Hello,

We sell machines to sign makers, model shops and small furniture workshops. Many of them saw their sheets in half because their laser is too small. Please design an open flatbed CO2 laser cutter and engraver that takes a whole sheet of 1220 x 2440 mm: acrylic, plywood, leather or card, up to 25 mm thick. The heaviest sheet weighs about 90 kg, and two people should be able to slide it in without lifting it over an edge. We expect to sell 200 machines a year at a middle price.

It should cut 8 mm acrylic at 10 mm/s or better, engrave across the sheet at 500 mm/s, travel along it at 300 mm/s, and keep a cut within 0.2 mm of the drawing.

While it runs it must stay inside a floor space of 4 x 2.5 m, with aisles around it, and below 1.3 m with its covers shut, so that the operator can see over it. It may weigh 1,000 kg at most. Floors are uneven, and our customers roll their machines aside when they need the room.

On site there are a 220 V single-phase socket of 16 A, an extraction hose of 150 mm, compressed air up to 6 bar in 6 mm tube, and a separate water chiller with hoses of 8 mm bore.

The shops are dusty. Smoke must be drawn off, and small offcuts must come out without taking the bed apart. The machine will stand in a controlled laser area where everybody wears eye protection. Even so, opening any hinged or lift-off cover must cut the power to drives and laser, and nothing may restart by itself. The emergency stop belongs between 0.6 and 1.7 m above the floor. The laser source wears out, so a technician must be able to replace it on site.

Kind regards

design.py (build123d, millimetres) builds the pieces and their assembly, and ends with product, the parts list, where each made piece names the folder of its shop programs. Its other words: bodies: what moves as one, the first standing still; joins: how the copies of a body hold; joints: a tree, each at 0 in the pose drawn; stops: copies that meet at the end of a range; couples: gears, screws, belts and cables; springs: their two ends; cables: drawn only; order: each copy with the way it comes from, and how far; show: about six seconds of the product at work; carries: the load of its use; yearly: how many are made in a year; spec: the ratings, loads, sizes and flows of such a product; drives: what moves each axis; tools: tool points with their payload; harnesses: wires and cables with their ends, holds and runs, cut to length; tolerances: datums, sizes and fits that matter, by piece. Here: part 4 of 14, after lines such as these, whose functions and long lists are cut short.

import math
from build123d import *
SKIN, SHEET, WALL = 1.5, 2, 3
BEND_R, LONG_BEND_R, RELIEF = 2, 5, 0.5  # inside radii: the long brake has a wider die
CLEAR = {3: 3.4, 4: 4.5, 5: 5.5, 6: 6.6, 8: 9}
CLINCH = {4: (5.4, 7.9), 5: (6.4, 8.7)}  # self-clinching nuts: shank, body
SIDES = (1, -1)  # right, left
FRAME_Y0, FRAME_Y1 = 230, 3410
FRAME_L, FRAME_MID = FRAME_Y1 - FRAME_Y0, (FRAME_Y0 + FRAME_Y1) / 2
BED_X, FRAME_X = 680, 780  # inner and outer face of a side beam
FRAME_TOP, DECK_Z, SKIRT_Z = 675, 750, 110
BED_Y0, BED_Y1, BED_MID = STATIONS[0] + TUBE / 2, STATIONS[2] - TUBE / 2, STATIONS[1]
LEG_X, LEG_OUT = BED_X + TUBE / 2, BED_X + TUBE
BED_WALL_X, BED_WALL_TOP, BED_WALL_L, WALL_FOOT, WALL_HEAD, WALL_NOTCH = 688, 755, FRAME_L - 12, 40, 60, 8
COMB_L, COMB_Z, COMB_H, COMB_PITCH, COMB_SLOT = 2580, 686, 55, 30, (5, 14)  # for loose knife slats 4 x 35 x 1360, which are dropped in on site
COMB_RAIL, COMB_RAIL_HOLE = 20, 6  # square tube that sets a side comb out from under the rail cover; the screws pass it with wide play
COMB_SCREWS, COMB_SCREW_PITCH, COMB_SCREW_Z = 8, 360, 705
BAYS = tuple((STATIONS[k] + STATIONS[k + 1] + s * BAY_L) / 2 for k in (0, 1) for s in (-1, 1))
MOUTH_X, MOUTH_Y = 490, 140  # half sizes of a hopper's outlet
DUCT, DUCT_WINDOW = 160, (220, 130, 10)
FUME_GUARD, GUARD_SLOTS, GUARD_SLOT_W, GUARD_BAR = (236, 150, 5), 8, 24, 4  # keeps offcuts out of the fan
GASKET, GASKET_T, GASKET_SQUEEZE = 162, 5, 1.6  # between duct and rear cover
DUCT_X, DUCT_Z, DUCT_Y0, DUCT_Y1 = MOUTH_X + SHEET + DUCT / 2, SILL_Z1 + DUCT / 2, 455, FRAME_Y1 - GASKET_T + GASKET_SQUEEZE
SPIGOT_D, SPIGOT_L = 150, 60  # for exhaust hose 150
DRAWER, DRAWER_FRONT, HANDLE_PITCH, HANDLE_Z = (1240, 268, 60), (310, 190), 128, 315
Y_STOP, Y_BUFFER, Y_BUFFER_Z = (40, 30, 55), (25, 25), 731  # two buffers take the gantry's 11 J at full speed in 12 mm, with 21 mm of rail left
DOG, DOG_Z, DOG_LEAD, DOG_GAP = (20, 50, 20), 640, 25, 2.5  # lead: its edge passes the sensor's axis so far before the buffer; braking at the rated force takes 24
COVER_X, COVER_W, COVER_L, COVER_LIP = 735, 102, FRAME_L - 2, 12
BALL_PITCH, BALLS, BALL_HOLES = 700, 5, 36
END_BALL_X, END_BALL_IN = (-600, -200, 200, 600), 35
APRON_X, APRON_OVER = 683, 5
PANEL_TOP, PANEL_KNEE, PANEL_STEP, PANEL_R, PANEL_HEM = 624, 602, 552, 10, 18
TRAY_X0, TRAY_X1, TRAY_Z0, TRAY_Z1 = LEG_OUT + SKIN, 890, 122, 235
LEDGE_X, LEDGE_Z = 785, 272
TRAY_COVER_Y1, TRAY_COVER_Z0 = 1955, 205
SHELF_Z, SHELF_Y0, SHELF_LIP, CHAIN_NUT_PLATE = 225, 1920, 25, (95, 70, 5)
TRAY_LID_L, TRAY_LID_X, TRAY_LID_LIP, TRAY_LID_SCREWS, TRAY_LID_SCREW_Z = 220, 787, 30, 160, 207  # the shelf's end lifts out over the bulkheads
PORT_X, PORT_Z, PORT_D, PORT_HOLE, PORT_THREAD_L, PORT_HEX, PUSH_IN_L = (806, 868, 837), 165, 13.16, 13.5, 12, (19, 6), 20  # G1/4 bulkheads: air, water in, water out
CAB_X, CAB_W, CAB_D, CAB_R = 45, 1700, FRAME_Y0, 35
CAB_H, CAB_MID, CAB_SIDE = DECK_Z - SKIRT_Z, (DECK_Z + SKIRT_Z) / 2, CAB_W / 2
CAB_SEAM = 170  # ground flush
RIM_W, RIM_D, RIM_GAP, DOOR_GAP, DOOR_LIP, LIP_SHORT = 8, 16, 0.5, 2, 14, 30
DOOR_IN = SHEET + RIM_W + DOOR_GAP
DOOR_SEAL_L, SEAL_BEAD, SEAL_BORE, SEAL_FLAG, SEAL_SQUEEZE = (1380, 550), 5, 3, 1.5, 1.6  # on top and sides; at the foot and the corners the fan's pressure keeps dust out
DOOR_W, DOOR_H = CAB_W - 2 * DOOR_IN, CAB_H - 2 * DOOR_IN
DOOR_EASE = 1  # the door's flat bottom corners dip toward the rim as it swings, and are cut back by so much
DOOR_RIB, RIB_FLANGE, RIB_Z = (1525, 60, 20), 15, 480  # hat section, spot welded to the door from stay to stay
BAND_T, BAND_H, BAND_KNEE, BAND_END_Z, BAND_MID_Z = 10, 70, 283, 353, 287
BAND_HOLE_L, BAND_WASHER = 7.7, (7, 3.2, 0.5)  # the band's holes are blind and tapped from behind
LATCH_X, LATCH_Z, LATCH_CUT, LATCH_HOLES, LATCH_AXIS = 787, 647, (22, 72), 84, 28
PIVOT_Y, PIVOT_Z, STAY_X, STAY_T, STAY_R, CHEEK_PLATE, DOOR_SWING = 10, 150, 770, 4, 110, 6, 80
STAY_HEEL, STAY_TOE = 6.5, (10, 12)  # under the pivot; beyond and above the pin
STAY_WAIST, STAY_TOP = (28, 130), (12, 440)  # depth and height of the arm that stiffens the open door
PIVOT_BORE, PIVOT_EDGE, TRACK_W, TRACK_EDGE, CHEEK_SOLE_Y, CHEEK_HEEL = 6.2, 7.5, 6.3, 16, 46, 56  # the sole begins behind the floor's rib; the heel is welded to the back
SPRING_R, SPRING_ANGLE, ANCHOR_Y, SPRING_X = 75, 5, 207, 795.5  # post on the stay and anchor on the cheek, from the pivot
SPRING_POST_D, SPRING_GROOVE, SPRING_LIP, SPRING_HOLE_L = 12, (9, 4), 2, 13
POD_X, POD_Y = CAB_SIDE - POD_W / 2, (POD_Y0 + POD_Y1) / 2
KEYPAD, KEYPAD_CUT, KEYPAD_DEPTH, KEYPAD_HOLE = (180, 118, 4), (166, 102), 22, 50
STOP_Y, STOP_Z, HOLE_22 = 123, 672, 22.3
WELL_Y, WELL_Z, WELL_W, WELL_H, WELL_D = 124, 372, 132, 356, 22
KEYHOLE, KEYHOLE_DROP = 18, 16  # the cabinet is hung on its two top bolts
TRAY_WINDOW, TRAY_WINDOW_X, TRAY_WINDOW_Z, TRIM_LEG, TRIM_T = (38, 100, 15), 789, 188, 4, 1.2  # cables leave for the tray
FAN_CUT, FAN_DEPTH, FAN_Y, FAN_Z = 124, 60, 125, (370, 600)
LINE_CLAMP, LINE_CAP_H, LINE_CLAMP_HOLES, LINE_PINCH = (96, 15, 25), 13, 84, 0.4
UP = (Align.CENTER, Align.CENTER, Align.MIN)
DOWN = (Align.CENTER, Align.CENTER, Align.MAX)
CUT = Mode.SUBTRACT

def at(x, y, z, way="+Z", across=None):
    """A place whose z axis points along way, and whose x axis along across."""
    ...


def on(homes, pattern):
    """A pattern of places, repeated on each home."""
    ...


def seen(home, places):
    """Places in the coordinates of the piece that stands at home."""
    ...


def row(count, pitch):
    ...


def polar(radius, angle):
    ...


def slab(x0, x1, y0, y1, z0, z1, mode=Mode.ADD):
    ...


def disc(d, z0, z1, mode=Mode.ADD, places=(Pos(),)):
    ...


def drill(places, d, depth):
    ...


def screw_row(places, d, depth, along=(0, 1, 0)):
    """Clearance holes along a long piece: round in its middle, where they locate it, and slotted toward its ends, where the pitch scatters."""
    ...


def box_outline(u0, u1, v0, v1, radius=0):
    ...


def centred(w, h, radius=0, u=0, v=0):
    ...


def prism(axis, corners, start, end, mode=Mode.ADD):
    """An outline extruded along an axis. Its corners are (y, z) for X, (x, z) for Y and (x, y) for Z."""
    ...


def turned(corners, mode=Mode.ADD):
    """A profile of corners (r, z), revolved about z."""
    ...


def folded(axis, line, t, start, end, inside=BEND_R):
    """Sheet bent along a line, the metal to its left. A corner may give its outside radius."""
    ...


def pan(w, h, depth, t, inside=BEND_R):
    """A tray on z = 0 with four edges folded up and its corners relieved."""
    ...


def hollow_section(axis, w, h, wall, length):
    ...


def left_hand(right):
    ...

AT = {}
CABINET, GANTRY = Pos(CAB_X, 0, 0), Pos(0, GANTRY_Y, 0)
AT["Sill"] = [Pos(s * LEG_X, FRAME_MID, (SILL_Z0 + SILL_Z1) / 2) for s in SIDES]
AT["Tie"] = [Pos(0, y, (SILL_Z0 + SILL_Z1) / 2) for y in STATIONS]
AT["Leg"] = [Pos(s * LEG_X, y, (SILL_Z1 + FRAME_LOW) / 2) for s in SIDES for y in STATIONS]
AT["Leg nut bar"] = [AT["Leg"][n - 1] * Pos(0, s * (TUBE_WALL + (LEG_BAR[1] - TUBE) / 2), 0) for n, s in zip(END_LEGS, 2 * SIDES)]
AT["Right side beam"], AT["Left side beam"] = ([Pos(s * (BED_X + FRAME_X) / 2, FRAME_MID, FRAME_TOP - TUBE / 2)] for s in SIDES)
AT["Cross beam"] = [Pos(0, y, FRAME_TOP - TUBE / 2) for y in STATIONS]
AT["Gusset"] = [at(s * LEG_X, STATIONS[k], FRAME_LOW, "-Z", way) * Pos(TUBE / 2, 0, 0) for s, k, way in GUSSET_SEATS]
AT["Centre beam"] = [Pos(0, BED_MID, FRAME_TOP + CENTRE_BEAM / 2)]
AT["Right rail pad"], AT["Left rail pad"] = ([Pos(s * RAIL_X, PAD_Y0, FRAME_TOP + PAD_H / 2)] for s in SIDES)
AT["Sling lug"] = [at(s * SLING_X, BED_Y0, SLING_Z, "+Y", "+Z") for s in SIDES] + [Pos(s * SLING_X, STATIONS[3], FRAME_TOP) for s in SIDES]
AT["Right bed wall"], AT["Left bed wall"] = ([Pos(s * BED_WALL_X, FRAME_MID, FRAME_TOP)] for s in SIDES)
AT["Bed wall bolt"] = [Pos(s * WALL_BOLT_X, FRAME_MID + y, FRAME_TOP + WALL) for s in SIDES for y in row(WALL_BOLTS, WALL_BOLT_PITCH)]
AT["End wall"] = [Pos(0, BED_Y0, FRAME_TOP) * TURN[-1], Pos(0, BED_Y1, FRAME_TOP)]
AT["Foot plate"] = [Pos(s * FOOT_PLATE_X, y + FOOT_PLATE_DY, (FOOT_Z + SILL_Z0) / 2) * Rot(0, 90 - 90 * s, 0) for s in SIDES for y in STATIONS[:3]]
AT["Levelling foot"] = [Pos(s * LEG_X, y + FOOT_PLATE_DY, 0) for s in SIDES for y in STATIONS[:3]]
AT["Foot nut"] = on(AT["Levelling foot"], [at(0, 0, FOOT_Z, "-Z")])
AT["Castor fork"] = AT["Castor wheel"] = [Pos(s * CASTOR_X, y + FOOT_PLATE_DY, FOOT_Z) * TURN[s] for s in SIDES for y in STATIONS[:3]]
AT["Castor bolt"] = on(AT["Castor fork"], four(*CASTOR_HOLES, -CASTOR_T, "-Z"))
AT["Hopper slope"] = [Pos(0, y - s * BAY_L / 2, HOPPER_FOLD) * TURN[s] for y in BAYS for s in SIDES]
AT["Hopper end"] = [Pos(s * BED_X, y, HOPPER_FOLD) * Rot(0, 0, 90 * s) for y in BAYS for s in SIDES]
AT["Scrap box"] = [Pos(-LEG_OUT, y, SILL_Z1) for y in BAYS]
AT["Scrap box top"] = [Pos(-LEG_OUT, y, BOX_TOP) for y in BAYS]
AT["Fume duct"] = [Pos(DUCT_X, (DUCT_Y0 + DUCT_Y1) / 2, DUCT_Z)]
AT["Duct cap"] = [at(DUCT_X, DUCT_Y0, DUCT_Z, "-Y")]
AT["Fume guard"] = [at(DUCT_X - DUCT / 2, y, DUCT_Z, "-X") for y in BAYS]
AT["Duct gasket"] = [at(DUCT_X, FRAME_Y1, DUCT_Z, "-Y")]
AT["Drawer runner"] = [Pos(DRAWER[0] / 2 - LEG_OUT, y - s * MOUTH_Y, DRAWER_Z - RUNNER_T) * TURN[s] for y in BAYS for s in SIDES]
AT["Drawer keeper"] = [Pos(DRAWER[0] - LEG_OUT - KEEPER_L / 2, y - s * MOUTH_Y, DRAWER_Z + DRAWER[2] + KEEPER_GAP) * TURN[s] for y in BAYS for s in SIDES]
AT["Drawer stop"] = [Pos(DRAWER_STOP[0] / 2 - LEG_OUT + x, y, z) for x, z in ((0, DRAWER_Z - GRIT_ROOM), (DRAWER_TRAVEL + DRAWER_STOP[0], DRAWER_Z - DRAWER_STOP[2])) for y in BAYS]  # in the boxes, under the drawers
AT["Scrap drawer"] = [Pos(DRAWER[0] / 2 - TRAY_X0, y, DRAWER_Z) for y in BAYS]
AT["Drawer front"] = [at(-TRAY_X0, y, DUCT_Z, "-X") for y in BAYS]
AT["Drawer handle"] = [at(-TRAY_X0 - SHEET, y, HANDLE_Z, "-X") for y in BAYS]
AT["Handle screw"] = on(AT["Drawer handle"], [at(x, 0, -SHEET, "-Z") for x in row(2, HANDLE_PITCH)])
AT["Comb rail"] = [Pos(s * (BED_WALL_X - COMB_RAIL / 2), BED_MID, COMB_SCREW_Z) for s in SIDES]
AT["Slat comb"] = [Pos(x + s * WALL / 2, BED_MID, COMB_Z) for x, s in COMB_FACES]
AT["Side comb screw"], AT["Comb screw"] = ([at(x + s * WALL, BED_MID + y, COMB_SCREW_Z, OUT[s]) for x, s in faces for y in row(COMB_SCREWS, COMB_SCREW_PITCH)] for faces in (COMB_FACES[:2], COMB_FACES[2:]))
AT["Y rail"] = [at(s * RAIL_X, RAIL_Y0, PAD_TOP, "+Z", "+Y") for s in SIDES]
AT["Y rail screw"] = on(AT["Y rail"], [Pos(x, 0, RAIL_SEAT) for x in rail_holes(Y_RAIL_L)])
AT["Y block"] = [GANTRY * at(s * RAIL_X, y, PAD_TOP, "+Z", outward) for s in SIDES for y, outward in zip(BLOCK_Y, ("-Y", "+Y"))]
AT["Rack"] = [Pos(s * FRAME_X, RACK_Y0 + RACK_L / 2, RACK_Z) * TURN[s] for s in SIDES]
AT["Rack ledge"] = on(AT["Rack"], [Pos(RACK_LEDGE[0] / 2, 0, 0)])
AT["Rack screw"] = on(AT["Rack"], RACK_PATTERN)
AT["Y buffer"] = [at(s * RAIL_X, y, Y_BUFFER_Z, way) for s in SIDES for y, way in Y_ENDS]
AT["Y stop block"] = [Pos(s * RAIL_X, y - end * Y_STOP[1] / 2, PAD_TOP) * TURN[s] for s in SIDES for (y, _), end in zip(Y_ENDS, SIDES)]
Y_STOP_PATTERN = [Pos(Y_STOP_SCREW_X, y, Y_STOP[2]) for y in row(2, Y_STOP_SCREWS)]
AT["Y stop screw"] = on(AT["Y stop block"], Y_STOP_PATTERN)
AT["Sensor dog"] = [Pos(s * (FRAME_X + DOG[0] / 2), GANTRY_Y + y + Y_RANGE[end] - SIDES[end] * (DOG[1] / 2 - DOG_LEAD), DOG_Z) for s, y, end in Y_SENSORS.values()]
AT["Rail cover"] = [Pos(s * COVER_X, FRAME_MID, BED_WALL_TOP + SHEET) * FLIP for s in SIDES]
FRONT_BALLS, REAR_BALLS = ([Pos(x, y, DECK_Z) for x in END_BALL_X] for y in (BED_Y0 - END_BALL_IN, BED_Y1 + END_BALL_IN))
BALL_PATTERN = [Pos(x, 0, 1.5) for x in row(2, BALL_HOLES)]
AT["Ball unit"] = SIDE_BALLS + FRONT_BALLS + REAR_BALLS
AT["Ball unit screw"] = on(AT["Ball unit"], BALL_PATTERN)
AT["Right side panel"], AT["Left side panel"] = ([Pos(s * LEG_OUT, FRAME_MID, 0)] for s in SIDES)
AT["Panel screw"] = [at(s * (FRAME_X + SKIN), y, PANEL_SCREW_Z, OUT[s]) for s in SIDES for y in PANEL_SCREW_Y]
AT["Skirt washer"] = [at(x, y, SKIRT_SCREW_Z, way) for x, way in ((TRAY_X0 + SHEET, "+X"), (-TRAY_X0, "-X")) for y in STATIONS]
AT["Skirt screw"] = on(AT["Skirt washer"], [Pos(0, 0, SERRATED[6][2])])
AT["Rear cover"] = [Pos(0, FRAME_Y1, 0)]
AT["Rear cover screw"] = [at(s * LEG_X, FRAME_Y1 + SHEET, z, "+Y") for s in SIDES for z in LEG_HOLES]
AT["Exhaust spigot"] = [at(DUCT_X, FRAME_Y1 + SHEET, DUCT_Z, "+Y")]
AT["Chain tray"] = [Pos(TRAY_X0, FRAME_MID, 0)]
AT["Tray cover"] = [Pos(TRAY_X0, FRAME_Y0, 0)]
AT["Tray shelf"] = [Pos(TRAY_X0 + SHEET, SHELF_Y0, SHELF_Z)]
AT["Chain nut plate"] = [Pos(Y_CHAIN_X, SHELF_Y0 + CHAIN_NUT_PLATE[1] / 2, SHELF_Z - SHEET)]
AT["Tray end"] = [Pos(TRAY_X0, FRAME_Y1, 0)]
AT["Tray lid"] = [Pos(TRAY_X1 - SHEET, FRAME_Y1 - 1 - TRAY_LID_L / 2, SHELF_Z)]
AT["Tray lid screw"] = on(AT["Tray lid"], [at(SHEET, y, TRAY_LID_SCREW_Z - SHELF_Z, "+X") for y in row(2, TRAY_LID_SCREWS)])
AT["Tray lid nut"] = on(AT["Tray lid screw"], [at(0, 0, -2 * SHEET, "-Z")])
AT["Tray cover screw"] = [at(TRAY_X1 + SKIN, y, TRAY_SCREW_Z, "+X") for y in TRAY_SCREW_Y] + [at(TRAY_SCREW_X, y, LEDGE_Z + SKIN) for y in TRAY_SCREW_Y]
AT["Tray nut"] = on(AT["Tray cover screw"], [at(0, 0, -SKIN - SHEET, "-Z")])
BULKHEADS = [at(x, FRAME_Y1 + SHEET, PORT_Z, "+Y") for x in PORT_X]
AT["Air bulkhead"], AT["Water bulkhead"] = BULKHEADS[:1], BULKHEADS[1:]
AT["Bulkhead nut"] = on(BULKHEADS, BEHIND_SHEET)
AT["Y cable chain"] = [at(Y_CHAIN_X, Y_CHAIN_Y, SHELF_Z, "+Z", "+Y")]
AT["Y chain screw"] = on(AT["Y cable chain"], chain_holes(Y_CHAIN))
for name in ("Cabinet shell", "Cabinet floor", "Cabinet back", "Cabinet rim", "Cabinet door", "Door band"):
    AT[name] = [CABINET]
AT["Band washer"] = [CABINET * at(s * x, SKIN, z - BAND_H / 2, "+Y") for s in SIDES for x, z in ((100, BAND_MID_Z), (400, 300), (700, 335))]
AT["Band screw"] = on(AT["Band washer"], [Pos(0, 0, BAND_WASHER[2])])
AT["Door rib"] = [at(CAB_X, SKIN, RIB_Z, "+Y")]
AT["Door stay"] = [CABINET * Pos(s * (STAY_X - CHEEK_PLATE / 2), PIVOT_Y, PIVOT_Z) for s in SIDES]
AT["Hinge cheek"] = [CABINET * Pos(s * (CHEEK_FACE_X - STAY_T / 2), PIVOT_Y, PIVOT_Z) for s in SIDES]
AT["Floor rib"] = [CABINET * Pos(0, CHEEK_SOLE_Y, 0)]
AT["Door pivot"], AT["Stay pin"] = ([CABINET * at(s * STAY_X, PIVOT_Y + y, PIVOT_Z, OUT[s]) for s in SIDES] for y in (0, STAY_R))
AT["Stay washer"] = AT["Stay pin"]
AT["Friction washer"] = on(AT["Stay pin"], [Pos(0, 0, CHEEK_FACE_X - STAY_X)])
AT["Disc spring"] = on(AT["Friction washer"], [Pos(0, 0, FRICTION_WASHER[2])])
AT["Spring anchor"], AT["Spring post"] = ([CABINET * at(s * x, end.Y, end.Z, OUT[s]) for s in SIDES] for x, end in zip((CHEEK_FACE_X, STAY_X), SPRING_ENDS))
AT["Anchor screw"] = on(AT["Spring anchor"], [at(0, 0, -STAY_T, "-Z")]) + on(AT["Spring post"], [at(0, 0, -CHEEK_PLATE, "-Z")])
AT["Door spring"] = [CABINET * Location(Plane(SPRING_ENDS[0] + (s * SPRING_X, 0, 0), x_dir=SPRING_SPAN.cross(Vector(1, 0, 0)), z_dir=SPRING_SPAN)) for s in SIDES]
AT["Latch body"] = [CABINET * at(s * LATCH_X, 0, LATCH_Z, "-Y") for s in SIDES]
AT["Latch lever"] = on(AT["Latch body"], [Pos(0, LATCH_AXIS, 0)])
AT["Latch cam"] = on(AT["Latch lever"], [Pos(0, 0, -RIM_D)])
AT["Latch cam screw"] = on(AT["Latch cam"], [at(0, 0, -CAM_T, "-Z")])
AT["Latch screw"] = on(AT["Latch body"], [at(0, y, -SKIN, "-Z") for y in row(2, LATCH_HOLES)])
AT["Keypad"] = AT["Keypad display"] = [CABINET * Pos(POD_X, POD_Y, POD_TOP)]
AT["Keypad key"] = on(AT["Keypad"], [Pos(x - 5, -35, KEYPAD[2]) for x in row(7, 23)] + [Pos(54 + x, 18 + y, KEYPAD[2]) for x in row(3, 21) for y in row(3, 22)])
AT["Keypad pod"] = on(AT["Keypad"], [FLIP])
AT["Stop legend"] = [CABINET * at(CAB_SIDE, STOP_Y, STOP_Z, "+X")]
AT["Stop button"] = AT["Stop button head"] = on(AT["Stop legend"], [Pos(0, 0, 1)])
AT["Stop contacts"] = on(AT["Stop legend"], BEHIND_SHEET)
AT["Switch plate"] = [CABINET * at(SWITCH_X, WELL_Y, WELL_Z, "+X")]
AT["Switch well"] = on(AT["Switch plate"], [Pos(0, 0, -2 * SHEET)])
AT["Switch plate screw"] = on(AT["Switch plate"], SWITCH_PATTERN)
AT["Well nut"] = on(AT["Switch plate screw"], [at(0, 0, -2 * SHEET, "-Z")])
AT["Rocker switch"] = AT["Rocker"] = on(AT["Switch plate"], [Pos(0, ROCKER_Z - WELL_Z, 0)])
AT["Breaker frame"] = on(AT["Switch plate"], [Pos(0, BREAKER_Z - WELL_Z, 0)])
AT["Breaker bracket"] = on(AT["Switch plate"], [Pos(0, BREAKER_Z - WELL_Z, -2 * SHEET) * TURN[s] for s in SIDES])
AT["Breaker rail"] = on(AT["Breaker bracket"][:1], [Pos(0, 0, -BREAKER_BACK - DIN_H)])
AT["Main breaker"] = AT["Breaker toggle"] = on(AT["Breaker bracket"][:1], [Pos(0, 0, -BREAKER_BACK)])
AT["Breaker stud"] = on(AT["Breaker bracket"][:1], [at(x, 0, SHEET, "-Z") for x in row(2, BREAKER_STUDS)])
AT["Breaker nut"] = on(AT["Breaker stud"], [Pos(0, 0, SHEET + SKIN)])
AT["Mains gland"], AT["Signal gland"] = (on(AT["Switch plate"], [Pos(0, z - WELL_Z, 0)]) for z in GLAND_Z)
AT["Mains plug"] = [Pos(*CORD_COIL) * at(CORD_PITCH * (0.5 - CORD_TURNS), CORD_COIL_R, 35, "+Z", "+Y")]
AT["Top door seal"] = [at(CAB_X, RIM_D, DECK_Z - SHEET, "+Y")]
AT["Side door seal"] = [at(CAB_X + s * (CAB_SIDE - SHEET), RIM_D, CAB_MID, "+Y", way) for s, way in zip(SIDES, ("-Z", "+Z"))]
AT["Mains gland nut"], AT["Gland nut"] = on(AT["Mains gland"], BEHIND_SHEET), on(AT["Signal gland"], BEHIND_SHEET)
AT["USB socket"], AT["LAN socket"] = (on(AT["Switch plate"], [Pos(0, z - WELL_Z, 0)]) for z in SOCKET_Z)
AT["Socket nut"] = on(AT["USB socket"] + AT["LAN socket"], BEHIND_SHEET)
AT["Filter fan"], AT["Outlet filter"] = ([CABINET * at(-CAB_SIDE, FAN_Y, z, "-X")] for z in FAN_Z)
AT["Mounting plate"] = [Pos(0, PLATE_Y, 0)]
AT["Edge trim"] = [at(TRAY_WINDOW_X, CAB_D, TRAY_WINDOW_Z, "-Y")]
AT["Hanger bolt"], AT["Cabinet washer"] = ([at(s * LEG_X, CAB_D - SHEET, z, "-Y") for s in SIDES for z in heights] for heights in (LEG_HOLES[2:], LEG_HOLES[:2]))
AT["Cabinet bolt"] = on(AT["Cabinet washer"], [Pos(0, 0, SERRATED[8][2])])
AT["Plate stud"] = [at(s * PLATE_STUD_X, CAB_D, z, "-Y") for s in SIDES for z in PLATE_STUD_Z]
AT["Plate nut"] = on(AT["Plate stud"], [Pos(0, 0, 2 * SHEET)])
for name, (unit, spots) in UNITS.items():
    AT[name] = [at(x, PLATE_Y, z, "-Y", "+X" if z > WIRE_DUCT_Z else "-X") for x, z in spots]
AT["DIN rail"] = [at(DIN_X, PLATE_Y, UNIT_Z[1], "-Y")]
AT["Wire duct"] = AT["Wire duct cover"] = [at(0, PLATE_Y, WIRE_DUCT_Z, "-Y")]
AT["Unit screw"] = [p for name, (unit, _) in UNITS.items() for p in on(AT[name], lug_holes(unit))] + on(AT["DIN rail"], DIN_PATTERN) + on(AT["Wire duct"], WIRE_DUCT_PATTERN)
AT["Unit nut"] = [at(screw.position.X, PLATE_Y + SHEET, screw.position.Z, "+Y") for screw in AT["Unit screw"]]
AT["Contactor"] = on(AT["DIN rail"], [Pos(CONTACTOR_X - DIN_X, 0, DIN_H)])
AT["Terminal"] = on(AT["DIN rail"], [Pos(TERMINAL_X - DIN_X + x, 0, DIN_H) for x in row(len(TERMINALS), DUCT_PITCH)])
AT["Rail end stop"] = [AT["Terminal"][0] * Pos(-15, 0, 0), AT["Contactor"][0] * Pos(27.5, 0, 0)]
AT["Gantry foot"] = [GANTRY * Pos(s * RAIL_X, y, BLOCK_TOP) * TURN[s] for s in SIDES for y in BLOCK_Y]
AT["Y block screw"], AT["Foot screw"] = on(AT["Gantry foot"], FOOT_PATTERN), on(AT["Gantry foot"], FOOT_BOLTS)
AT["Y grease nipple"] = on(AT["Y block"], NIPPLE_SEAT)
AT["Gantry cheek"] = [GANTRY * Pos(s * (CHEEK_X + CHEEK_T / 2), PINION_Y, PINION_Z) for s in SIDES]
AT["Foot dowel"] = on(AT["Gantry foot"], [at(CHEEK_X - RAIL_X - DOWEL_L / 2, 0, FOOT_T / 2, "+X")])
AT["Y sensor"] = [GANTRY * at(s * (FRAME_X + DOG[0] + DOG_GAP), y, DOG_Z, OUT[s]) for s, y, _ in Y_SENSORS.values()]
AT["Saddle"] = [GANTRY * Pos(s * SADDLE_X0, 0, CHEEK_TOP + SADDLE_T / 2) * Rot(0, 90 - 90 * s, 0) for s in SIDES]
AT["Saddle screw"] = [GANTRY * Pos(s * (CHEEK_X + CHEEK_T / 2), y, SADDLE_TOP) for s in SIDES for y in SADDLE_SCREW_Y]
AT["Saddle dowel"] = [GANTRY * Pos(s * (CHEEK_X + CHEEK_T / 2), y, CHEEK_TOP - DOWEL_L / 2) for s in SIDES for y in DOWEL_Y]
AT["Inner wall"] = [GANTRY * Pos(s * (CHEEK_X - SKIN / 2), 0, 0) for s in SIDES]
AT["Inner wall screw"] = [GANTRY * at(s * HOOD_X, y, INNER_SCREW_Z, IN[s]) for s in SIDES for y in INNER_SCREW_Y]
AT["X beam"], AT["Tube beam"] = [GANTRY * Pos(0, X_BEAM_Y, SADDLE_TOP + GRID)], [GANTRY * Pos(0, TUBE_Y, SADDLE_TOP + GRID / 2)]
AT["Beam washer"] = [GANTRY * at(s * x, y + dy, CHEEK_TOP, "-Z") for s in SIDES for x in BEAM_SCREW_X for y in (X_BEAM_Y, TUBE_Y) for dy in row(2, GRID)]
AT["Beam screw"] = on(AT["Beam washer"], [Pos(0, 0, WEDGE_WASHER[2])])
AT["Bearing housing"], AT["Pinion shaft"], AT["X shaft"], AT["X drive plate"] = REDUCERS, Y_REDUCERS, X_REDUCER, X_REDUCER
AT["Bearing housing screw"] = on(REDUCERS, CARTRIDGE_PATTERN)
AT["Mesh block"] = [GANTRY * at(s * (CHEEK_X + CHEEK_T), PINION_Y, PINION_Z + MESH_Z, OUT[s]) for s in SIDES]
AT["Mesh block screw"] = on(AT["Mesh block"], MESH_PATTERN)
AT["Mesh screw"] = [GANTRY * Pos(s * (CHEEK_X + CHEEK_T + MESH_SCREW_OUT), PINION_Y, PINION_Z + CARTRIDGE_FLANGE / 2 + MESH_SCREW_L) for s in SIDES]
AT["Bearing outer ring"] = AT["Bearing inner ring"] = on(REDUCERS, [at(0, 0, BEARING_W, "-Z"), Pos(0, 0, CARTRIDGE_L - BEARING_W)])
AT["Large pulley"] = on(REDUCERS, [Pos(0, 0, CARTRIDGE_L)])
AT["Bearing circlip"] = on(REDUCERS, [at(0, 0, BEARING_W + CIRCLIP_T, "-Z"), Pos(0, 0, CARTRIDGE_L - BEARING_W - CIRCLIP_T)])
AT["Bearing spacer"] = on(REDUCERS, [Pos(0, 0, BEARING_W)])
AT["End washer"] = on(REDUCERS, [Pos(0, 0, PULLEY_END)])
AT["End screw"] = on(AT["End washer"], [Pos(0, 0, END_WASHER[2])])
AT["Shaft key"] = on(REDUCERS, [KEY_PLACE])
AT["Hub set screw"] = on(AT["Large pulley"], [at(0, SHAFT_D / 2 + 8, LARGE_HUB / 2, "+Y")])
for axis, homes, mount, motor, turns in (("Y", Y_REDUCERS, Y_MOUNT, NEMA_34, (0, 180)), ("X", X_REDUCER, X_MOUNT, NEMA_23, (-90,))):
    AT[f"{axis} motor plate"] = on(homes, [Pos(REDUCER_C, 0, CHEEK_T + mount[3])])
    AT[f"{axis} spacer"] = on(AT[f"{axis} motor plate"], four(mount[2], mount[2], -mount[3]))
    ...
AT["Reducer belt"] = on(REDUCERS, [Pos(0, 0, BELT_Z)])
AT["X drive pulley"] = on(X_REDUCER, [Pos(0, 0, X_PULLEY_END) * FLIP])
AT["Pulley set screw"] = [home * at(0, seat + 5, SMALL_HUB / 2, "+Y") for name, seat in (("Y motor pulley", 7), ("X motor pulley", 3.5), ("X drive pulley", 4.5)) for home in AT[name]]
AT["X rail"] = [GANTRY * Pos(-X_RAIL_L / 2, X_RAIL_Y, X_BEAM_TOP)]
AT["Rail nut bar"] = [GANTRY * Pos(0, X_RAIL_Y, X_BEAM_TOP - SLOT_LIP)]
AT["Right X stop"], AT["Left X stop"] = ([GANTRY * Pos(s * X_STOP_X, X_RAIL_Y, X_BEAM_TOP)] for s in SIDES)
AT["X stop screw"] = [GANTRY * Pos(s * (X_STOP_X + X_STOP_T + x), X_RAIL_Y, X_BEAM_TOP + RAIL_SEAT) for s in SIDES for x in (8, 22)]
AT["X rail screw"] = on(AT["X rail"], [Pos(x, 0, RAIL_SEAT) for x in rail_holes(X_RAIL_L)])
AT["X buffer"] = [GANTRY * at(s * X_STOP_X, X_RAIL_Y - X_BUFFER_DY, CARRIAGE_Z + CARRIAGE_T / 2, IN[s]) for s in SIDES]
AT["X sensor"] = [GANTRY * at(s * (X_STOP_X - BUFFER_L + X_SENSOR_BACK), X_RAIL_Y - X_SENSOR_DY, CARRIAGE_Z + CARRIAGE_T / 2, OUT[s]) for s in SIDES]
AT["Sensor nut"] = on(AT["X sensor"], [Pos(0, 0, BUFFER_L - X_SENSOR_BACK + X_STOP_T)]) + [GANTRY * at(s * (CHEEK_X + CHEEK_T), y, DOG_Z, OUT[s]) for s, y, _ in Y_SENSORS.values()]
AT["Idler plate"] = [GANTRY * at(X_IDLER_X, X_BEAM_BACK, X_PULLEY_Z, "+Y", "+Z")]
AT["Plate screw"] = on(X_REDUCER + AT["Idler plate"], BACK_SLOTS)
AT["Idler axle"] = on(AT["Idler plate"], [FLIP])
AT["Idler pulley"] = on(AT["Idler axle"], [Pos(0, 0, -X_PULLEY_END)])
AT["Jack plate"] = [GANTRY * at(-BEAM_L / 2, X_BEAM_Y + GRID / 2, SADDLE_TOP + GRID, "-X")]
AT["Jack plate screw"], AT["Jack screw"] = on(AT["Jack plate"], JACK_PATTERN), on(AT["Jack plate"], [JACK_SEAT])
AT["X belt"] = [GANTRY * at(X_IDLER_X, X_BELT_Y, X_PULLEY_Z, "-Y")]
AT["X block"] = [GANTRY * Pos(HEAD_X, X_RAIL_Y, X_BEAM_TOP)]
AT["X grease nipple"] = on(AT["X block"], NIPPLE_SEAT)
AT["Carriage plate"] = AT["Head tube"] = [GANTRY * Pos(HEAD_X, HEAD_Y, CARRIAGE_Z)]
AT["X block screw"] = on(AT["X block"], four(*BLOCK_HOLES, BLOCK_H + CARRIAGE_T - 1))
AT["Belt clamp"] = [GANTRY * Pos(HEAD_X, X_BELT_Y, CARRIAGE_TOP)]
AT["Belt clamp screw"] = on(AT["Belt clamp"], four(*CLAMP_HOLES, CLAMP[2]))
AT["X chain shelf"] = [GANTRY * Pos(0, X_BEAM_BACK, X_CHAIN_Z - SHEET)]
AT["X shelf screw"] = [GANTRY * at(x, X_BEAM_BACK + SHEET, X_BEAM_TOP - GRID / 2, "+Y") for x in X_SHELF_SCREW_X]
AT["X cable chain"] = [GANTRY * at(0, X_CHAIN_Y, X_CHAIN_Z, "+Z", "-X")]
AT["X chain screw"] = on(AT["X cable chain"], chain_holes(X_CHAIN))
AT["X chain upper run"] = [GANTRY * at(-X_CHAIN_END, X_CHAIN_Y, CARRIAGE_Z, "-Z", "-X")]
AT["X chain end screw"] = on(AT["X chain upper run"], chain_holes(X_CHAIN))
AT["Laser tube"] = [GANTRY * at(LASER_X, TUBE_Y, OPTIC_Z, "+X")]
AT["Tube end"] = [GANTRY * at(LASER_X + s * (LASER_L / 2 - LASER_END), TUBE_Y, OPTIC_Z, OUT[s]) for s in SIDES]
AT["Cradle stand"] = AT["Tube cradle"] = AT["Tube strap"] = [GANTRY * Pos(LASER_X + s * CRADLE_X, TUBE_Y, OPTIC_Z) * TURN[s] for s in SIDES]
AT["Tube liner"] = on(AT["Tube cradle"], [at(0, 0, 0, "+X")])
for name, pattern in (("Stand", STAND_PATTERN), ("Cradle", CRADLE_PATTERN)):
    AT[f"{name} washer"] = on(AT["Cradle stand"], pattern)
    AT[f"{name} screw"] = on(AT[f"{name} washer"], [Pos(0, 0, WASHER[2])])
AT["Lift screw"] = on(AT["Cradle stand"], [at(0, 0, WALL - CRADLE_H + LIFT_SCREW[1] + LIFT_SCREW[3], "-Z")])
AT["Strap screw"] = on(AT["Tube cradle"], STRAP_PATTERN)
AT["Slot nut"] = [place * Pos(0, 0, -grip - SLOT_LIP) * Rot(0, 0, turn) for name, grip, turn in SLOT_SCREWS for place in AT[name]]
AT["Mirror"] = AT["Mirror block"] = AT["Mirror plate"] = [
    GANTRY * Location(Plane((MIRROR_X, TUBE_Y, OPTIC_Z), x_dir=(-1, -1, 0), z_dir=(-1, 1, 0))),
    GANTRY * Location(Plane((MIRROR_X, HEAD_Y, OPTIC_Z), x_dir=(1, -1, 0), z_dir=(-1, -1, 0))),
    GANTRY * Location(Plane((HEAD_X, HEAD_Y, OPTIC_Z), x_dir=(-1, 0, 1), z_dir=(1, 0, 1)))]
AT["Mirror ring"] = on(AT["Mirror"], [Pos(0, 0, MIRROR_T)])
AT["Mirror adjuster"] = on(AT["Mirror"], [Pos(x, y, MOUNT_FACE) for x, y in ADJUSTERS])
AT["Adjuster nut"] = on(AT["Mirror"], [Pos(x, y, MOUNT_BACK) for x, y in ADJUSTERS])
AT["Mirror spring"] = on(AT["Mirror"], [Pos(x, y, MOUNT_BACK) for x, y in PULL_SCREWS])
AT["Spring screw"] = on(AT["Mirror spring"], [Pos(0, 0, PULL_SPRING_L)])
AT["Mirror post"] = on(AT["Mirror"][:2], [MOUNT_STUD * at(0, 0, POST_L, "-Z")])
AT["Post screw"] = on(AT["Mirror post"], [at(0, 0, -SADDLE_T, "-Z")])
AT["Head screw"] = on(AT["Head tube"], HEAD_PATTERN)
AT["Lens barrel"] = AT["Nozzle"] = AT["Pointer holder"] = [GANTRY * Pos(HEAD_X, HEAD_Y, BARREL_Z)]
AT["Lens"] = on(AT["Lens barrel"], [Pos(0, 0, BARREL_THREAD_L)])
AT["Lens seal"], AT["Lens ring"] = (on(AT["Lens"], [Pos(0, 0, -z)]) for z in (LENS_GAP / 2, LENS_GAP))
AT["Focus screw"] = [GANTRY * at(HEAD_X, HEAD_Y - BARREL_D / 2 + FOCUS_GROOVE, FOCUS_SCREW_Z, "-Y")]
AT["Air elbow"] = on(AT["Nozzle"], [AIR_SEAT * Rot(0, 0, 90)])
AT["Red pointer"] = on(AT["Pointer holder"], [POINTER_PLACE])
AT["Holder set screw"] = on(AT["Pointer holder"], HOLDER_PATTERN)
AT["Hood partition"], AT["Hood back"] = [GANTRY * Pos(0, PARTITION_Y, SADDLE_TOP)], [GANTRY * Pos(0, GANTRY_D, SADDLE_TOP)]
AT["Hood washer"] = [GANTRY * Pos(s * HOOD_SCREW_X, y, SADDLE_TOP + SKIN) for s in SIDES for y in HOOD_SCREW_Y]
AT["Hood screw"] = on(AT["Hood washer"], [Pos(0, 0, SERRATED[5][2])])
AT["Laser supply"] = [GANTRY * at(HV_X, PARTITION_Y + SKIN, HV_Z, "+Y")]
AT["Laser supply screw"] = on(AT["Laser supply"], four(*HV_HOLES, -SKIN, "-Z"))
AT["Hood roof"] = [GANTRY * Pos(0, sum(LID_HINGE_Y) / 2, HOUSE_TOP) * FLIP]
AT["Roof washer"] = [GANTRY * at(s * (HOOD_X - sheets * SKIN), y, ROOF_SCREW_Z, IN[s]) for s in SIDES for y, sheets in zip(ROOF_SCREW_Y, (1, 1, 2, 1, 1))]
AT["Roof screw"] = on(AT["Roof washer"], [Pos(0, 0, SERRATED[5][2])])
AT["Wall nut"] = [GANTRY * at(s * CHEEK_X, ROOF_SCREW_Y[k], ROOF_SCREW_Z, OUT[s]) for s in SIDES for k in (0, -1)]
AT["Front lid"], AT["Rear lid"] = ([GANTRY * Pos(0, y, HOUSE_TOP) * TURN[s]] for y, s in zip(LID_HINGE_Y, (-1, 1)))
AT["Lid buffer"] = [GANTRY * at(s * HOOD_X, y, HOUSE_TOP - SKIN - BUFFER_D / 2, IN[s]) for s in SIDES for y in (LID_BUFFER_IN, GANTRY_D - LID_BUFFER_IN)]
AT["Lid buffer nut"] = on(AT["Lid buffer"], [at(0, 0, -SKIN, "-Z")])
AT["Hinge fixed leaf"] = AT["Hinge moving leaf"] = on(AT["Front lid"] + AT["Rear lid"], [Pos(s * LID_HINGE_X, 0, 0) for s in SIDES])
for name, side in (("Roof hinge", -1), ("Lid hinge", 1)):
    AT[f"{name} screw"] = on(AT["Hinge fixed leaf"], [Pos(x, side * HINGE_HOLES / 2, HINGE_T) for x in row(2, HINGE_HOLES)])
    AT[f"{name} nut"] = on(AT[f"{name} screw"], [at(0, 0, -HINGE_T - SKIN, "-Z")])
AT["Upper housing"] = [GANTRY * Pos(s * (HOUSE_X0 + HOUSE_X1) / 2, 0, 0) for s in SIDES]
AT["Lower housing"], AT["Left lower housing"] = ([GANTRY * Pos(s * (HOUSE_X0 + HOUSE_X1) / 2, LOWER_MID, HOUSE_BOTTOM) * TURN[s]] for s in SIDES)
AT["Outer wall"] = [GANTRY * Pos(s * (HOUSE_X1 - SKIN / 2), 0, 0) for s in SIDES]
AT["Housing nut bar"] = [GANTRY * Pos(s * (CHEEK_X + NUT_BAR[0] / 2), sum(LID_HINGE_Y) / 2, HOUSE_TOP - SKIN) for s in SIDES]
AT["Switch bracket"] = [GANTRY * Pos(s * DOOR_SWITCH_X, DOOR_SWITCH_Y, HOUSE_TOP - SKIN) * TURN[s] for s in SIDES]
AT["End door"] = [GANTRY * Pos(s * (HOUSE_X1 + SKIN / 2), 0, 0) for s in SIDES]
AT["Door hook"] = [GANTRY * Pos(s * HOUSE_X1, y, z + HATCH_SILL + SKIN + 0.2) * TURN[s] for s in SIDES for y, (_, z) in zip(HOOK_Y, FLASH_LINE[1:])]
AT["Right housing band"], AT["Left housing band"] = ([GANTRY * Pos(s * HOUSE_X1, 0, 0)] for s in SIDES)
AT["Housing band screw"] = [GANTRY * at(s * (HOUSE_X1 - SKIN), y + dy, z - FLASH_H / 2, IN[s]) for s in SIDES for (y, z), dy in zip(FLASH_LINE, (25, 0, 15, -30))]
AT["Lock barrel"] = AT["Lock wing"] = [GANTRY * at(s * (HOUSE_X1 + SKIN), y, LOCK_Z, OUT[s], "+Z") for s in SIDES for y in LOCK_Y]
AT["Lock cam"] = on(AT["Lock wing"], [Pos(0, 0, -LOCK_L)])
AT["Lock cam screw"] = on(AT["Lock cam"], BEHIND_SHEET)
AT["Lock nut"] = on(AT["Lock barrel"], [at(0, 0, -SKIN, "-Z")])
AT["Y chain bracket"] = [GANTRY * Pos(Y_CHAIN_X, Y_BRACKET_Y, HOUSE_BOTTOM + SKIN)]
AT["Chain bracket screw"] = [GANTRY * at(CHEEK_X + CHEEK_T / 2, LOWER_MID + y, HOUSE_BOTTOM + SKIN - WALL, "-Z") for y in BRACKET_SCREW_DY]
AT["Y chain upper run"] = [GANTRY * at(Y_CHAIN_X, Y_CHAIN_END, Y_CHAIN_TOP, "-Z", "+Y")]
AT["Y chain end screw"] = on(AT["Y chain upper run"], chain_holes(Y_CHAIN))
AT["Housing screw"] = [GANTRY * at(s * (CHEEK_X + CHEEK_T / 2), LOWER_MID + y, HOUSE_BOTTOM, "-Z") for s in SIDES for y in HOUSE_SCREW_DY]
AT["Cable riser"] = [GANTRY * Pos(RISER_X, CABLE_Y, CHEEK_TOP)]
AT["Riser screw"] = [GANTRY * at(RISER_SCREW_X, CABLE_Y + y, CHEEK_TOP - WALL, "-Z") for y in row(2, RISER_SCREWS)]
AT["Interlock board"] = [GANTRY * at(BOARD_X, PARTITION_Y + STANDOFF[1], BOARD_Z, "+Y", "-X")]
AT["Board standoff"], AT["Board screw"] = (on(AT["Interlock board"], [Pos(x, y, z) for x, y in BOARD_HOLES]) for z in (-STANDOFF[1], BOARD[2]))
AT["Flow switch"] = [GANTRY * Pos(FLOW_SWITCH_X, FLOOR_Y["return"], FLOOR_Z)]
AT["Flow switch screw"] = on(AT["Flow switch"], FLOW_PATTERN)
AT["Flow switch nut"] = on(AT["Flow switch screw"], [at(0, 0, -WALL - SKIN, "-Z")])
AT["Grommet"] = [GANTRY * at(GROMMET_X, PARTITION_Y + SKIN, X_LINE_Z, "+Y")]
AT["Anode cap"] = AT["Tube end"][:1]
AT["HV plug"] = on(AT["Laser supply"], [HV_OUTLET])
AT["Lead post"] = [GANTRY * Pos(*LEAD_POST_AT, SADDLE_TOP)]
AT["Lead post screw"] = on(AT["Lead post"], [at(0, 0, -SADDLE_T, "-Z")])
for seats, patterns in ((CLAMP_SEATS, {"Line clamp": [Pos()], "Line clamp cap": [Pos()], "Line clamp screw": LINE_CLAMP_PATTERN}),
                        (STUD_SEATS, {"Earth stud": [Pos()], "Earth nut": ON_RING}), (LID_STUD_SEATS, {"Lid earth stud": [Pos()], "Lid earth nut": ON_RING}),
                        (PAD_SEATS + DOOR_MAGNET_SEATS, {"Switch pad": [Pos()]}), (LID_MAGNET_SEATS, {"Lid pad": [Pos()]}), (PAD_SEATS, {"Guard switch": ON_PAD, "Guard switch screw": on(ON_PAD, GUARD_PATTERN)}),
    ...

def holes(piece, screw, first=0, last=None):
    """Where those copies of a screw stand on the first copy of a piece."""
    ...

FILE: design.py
def make_fume_duct():
    with BuildPart() as duct:
        hollow_section("Y", DUCT, DUCT, SHEET, DUCT_Y1 - DUCT_Y0)
        for y in BAYS:  # a window into each scrap box
            prism("X", centred(*DUCT_WINDOW, y - (DUCT_Y0 + DUCT_Y1) / 2), -DUCT / 2, 0, CUT)
    return duct.part


def make_duct_cap():
    with BuildPart() as cap:
        prism("Z", centred(DUCT, DUCT, 2 * SHEET), 0, SHEET)
    return cap.part


def make_fume_guard():
    with BuildPart() as guard:
        with BuildSketch():
            RectangleRounded(*FUME_GUARD)
            with GridLocations(GUARD_SLOT_W + GUARD_BAR, 0, GUARD_SLOTS, 1):
                RectangleRounded(GUARD_SLOT_W, DUCT_WINDOW[1], GUARD_BAR, mode=CUT)
        extrude(amount=SHEET)
    return guard.part


def make_duct_gasket():
    with BuildPart() as gasket:
        with BuildSketch():
            RectangleRounded(GASKET, GASKET, 2 * SHEET)
            Circle(SPIGOT_D / 2 - SHEET, mode=CUT)
        extrude(amount=GASKET_T)
    return gasket.part


def make_y_stop_block():
    with BuildPart() as block:
        Box(*Y_STOP, align=UP)
        drill(holes("Y stop block", "Y buffer", 0, 1), 6, Y_STOP[1])
        drill(Y_STOP_PATTERN, CLEAR[8], Y_STOP[2])
    return block.part


def make_sensor_dog():
    with BuildPart() as dog:
        Box(*DOG)
    return dog.part


# ================================================================ Bed fittings and covers
def make_scrap_drawer():
    with BuildPart() as drawer:
        pan(*DRAWER, SKIN)
    return drawer.part


def make_drawer_front():
    with BuildPart() as front:
        prism("Z", centred(*DRAWER_FRONT, 8), 0, SHEET)
        drill(holes("Drawer front", "Handle screw", 0, 2), CLEAR[5], SHEET)
    return front.part


def make_slat_comb():
    with BuildPart() as comb:
        with BuildSketch(Plane.YZ):
            Rectangle(COMB_L, COMB_H, align=(Align.CENTER, Align.MIN))
            with Locations(*[(y, COMB_H) for y in row(COMB_L // COMB_PITCH, COMB_PITCH)]):
                Rectangle(*COMB_SLOT, align=(Align.CENTER, Align.MAX), mode=CUT)
        extrude(amount=WALL / 2, both=True)
        screw_row(holes("Slat comb", "Side comb screw", 0, COMB_SCREWS), CLEAR[4], WALL)
    return comb.part


def make_comb_rail():
    with BuildPart() as rail:
        hollow_section("Y", COMB_RAIL, COMB_RAIL, SHEET, COMB_L)
        drill(holes("Comb rail", "Side comb screw", 0, COMB_SCREWS), COMB_RAIL_HOLE, WALL + COMB_RAIL)
    return rail.part


def make_rail_cover():
    with BuildPart() as cover:
        pan(COVER_W, COVER_L, COVER_LIP, SHEET, LONG_BEND_R)
        screw_row(holes("Rail cover", "Ball unit screw", 0, 2 * BALLS), CLEAR[4], 3 * SHEET)
    return cover.part


def side_panel(drawers=()):
    step = FRAME_X - LEG_OUT
    with BuildPart() as panel:
        folded("Y", [(step, PANEL_TOP), (step, PANEL_KNEE, PANEL_R + SKIN), (0, PANEL_STEP, PANEL_R + SKIN), (0, SKIRT_Z + SKIN), (-PANEL_HEM, SKIRT_Z + SKIN)], SKIN, *row(2, FRAME_L), LONG_BEND_R)
        screw_row(holes("Right side panel", "Panel screw"), CLEAR[5], SKIN)
        screw_row(holes("Right side panel", "Skirt washer"), CLEAR[6], SKIN + SHEET)
        for y in drawers:  # drawer opening
            prism("X", centred(2 * (MOUTH_Y + SHEET), DUCT, SHEET, y - FRAME_MID, DUCT_Z), 0, SKIN, CUT)
    return panel.part


def make_right_side_panel():
    return side_panel()


def make_left_side_panel():
    return left_hand(side_panel(BAYS))


def make_rear_cover():
    under, bend = DECK_Z - SHEET, BEND_R + SHEET
    with BuildPart() as cover:
        prism("Y", box_outline(-FRAME_X - SHEET, FRAME_X + SHEET, SKIRT_Z, BED_WALL_TOP, 5), 0, SHEET)
        slab(-APRON_X - SHEET, APRON_X + SHEET, 0, SHEET, under - bend, BED_WALL_TOP, CUT)
        slab(LEG_OUT, TRAY_X1, 0, SHEET, SKIRT_Z, TRAY_Z1 + 1, CUT)  # round the tray's end
        folded("X", [(BED_Y1 - APRON_OVER - FRAME_Y1, under), (0, under), (0, under - 3 * bend)], SHEET, -APRON_X, APRON_X)
        drill(holes("Rear cover", "Rear cover screw"), CLEAR[8], SHEET)
        drill(holes("Rear cover", "Ball unit screw", -2 * len(END_BALL_X)), CLEAR[4], 3 * SHEET)
        drill(holes("Rear cover", "Exhaust spigot"), SPIGOT_D - 2 * SHEET, SHEET)
    return cover.part


def make_exhaust_spigot():
    with BuildPart() as spigot:
        disc(SPIGOT_D, 0, SPIGOT_L)
        disc(SPIGOT_D - 2 * SHEET, 0, SPIGOT_L, CUT)
    return spigot.part


def make_chain_tray():
    wide = TRAY_X1 - TRAY_X0
    with BuildPart() as tray:
        folded("Y", [(LEDGE_X - TRAY_X0, LEDGE_Z), (0, LEDGE_Z), (0, TRAY_Z0), (wide, TRAY_Z0), (wide, TRAY_Z1)], SHEET, *row(2, FRAME_L), LONG_BEND_R)
        screw_row(holes("Chain tray", "Skirt washer"), CLEAR[6], SHEET)
        drill(holes("Chain tray", "Tray nut"), CLINCH[4][0], SHEET)
        drill(holes("Chain tray", "Tray lid screw"), CLEAR[4], SHEET)
    return tray.part


def make_tray_shelf():
    wide = TRAY_X1 - TRAY_X0 - 2 * SHEET
    with BuildPart() as shelf:
        folded("Y", [(wide, -SHELF_LIP), (wide, 0), (0, 0), (0, -SHELF_LIP)], SHEET, 0, FRAME_Y1 - SHELF_Y0 - TRAY_LID_L - 2)
        drill(holes("Tray shelf", "Y chain screw") + holes("Tray shelf", "Line clamp screw", 0, 2), CLEAR[5], LINE_CLAMP[2] + LINE_CAP_H + SHEET)
    return shelf.part


def make_tray_lid():
    """It carries the chain as the shelf does: one leg stands on the tray's floor, the other is screwed to its wall."""
    leg = TRAY_LID_X - TRAY_X1 + SHEET
    with BuildPart() as cover:
        folded("Y", [(0, -TRAY_LID_LIP), (0, 0), (leg, 0), (leg, TRAY_Z0 + SHEET - SHELF_Z)], SHEET, *row(2, TRAY_LID_L))
        drill(holes("Tray lid", "Tray lid nut"), CLINCH[4][0], SHEET)
    return cover.part


def make_chain_nut_plate():
    """Welded under the shelf, it takes the screws of the Y chain's fixed end and of its clamp."""
    with BuildPart() as plate:
        Box(*CHAIN_NUT_PLATE, align=DOWN)
        drill(holes("Chain nut plate", "Y chain screw") + holes("Chain nut plate", "Line clamp screw", 0, 2), 5, LINE_CLAMP[2] + LINE_CAP_H + SHEET + CHAIN_NUT_PLATE[2])
    return plate.part


def make_tray_end():
    """Level with the shelf: at the rear end of the travel the chain rolls out over it."""
    with BuildPart() as end:
        prism("Y", box_outline(0, TRAY_X1 - TRAY_X0, TRAY_Z0, SHELF_Z, LONG_BEND_R + SHEET), 0, SHEET)
        drill(seen(AT["Tray end"][0], BULKHEADS), PORT_HOLE, SHEET)
    return end.part


def make_tray_cover():
    wide = TRAY_X1 - TRAY_X0
    with BuildPart() as cover:
        folded("Y", [(6, LEDGE_Z), (wide, LEDGE_Z), (wide, TRAY_COVER_Z0)], SKIN, 1, TRAY_COVER_Y1 - FRAME_Y0 - 6)
        drill(holes("Tray cover", "Tray cover screw"), CLEAR[4], SKIN)
    return cover.part


# ================================================================ Cabinet
def cabinet_outline(inset):
    return centred(CAB_W - 2 * inset, CAB_H - 2 * inset, CAB_R - inset, 0, CAB_MID)


def make_cabinet_shell():
    with BuildPart() as shell:
        folded("Y", [(CAB_SIDE, CAB_SEAM), (CAB_SIDE, DECK_Z, CAB_R), (-CAB_SIDE, DECK_Z, CAB_R), (-CAB_SIDE, CAB_SEAM)], SHEET, 0, CAB_D)
        slab(-APRON_X - CAB_X, APRON_X - CAB_X, CAB_D, BED_Y0 + APRON_OVER, DECK_Z - SHEET, DECK_Z)  # apron over the first cross beam
        drill(seen(CABINET, on(FRONT_BALLS, BALL_PATTERN)), CLEAR[4], 3 * SHEET)
        prism("X", centred(WELL_W, WELL_H, 2, WELL_Y, WELL_Z), CAB_SIDE - SHEET, CAB_SIDE, CUT)
        drill(holes("Cabinet shell", "Stop legend"), HOLE_22, SHEET)  # 22 hole
        drill([Pos(POD_X, POD_Y, DECK_Z)], KEYPAD_HOLE, SHEET)  # keypad cable
        for z in FAN_Z:
            prism("X", centred(FAN_CUT, FAN_CUT, 0, FAN_Y, z), -CAB_SIDE, SHEET - CAB_SIDE, CUT)
    return shell.part


def make_cabinet_floor():
    with BuildPart() as floor:
        folded("Y", [(-CAB_SIDE, CAB_SEAM), (-CAB_SIDE, SKIRT_Z, CAB_R), (CAB_SIDE, SKIRT_Z, CAB_R), (CAB_SIDE, CAB_SEAM)], SHEET, 0, CAB_D)
    return floor.part


def make_cabinet_back():
    with BuildPart() as back:
        prism("Y", cabinet_outline(SHEET), CAB_D - SHEET, CAB_D)
        drill(holes("Cabinet back", "Cabinet washer") + holes("Cabinet back", "Hanger bolt"), CLEAR[8], SHEET)
        with Locations(*holes("Cabinet back", "Hanger bolt")):
            Box(CLEAR[8], KEYHOLE_DROP, SHEET, align=(Align.CENTER, Align.MAX, Align.MAX), mode=CUT)
        drill(on(holes("Cabinet back", "Hanger bolt"), [Pos(0, -KEYHOLE_DROP, 0)]), KEYHOLE, SHEET)
        disc(6, 0, SHEET, CUT, holes("Cabinet back", "Plate stud"))
        prism("Y", centred(*TRAY_WINDOW, TRAY_WINDOW_X - CAB_X, TRAY_WINDOW_Z), CAB_D - SHEET, CAB_D, CUT)
    return back.part


def make_cabinet_rim():
    with BuildPart() as rim:
        prism("Y", cabinet_outline(SHEET), 0, RIM_D)
        prism("Y", cabinet_outline(SHEET + RIM_W), 0, RIM_D, CUT)
        slab(-RIM_GAP / 2, RIM_GAP / 2, 0, RIM_D, SKIRT_Z, CAB_MID, CUT)  # the bent bar's ends meet here
    return rim.part


def make_door_seal(length):
    """Its flag sticks to the back of the rim; the door's lip shuts on its hollow bead."""
    middle = DOOR_IN - SHEET + SKIN / 2
    bead = middle, DOOR_LIP - SEAL_SQUEEZE - RIM_D + SEAL_BEAD / 2
    with BuildPart() as seal:
        with BuildSketch(Plane.YZ):
            with Locations(bead):
                Circle(SEAL_BEAD / 2)
            with Locations((middle, 0)):
                Rectangle(middle - 0.5, SEAL_FLAG, align=(Align.MAX, Align.MIN))
            with Locations(bead):
                Circle(SEAL_BORE / 2, mode=CUT)
        extrude(amount=length / 2, both=True)
    return seal.part


def make_cabinet_door():
    bend, top, bottom, side = BEND_R + SKIN, CAB_MID + DOOR_H / 2, CAB_MID - DOOR_H / 2, DOOR_W / 2
    upper, lower, upright = side - LIP_SHORT, STAY_X - LIP_SHORT, DOOR_H / 2 - LIP_SHORT  # half lengths of the lips
    with BuildPart() as door:
        prism("Y", box_outline(-side, side, bottom + DOOR_EASE, top, CAB_R - DOOR_IN), 0, SKIN)
        slab(-upper - SHEET, upper + SHEET, 0, SKIN, top - bend - 1, top, CUT)
        slab(-lower - SHEET, lower + SHEET, 0, SKIN, bottom, bottom + bend + 1, CUT)
        folded("X", [(DOOR_LIP, top), (0, top), (0, top - DOOR_LIP)], SKIN, -upper, upper)
        folded("X", [(0, bottom + DOOR_LIP), (0, bottom), (DOOR_LIP, bottom)], SKIN, -lower, lower)
        for s in SIDES:
            slab(s * (side - bend - 1), s * side, 0, SKIN, CAB_MID - upright - SHEET, CAB_MID + upright + SHEET, CUT)
            folded("Z", [(s * (side - DOOR_LIP), 0), (s * side, 0), (s * side, DOOR_LIP)][::s], SKIN, CAB_MID - upright, CAB_MID + upright)
            prism("Y", centred(*LATCH_CUT, 2, s * LATCH_X, LATCH_Z), 0, SKIN, CUT)
        drill(holes("Cabinet door", "Latch screw"), CLEAR[4], SKIN)
        screw_row(holes("Cabinet door", "Band washer"), CLEAR[3], SKIN, along=(1, 0, 0))
    return door.part


def make_door_rib():
    long, wide, high = DOOR_RIB
    half = [(wide / 2 + RIB_FLANGE, 0), (wide / 2, 0), (wide / 2, high)]
    with BuildPart() as rib:
        folded("X", [(-u, v) for u, v in half] + half[::-1], SKIN, *row(2, long))
    return rib.part


def make_door_band():
    upper = [(-DOOR_W / 2, BAND_END_Z), (-BAND_KNEE, BAND_MID_Z), (BAND_KNEE, BAND_MID_Z), (DOOR_W / 2, BAND_END_Z)]
    with BuildPart() as band:
        prism("Y", [(x, z - BAND_H) for x, z in upper] + upper[::-1], -BAND_T, 0)
        drill(holes("Door band", "Band washer"), 3, SKIN + BAND_HOLE_L)
    return band.part


def make_door_stay():
    face, toe = SKIN - PIVOT_Y, STAY_R + STAY_TOE[0]
    with BuildPart() as stay:
        prism("X", [(face, -STAY_HEEL, 6), (toe, -STAY_HEEL, 5), (toe, STAY_TOE[1], 5), (face + STAY_WAIST[0], STAY_WAIST[1], 60),
                    (face + STAY_TOP[0], STAY_TOP[1], 5), (face, STAY_TOP[1])], -CHEEK_PLATE / 2, CHEEK_PLATE / 2)
        drill([at(CHEEK_PLATE / 2, y, 0, "+X") for y in (0, STAY_R)], 5, CHEEK_PLATE)
        drill([at(CHEEK_PLATE / 2, *polar(SPRING_R, SPRING_ANGLE), "+X")], CLEAR[6], CHEEK_PLATE)
    return stay.part


def make_floor_rib():
    """Under the noses of the hinge cheeks, it leads the open door's weight to the side walls."""
    with BuildPart() as rib:
        prism("Y", cabinet_outline(SHEET), -STAY_T, 0)
        split(bisect_by=Plane.XY.offset(PIVOT_Z - PIVOT_EDGE), keep=Keep.BOTTOM)
    return rib.part


def make_hinge_cheek():
    floor, sole, reach, back = SKIRT_Z + SHEET - PIVOT_Z, CHEEK_SOLE_Y - PIVOT_Y, STAY_R + TRACK_EDGE, CAB_D - SHEET - PIVOT_Y
    with BuildPart() as cheek:
        prism("X", [(-PIVOT_EDGE, -PIVOT_EDGE, 7), (sole, -PIVOT_EDGE), (sole, floor), (back, floor), (back, floor + CHEEK_HEEL), (reach, floor + CHEEK_HEEL, 6),
                    (reach, reach, 100), (-PIVOT_EDGE, reach, 5)], -STAY_T / 2, STAY_T / 2)
        drill([at(STAY_T / 2, 0, 0, "+X")], PIVOT_BORE, STAY_T)
        drill([at(STAY_T / 2, ANCHOR_Y, 0, "+X")], CLEAR[6], STAY_T)
        with BuildSketch(Plane.YZ):  # the stay pin's track, and room for the spring's post
            SlotArc(Edge.make_circle(STAY_R, start_angle=0, end_angle=DOOR_SWING), TRACK_W)
            SlotArc(Edge.make_circle(SPRING_R, start_angle=SPRING_ANGLE, end_angle=SPRING_ANGLE + DOOR_SWING), SPRING_POST_D + 2)
        extrude(amount=STAY_T, both=True, mode=CUT)
    return cheek.part


def grooved_post(reach):
    """reach: from its foot to the middle of the groove for a spring's hook."""
    r, neck, z0, z1 = SPRING_POST_D / 2, SPRING_GROOVE[0] / 2, reach - SPRING_GROOVE[1] / 2, reach + SPRING_GROOVE[1] / 2
    top = z1 + SPRING_LIP
    with BuildPart() as post:
        turned([(0, 0), (r - 0.3, 0), (r, 0.3), (r, z0), (neck, z0), (neck, z1), (r, z1), (r, top - 0.5), (r - 0.5, top), (0, top)])
        disc(6, 0, SPRING_HOLE_L, CUT)
    return post.part


def make_spring_post():
    return grooved_post(SPRING_X - STAY_X)
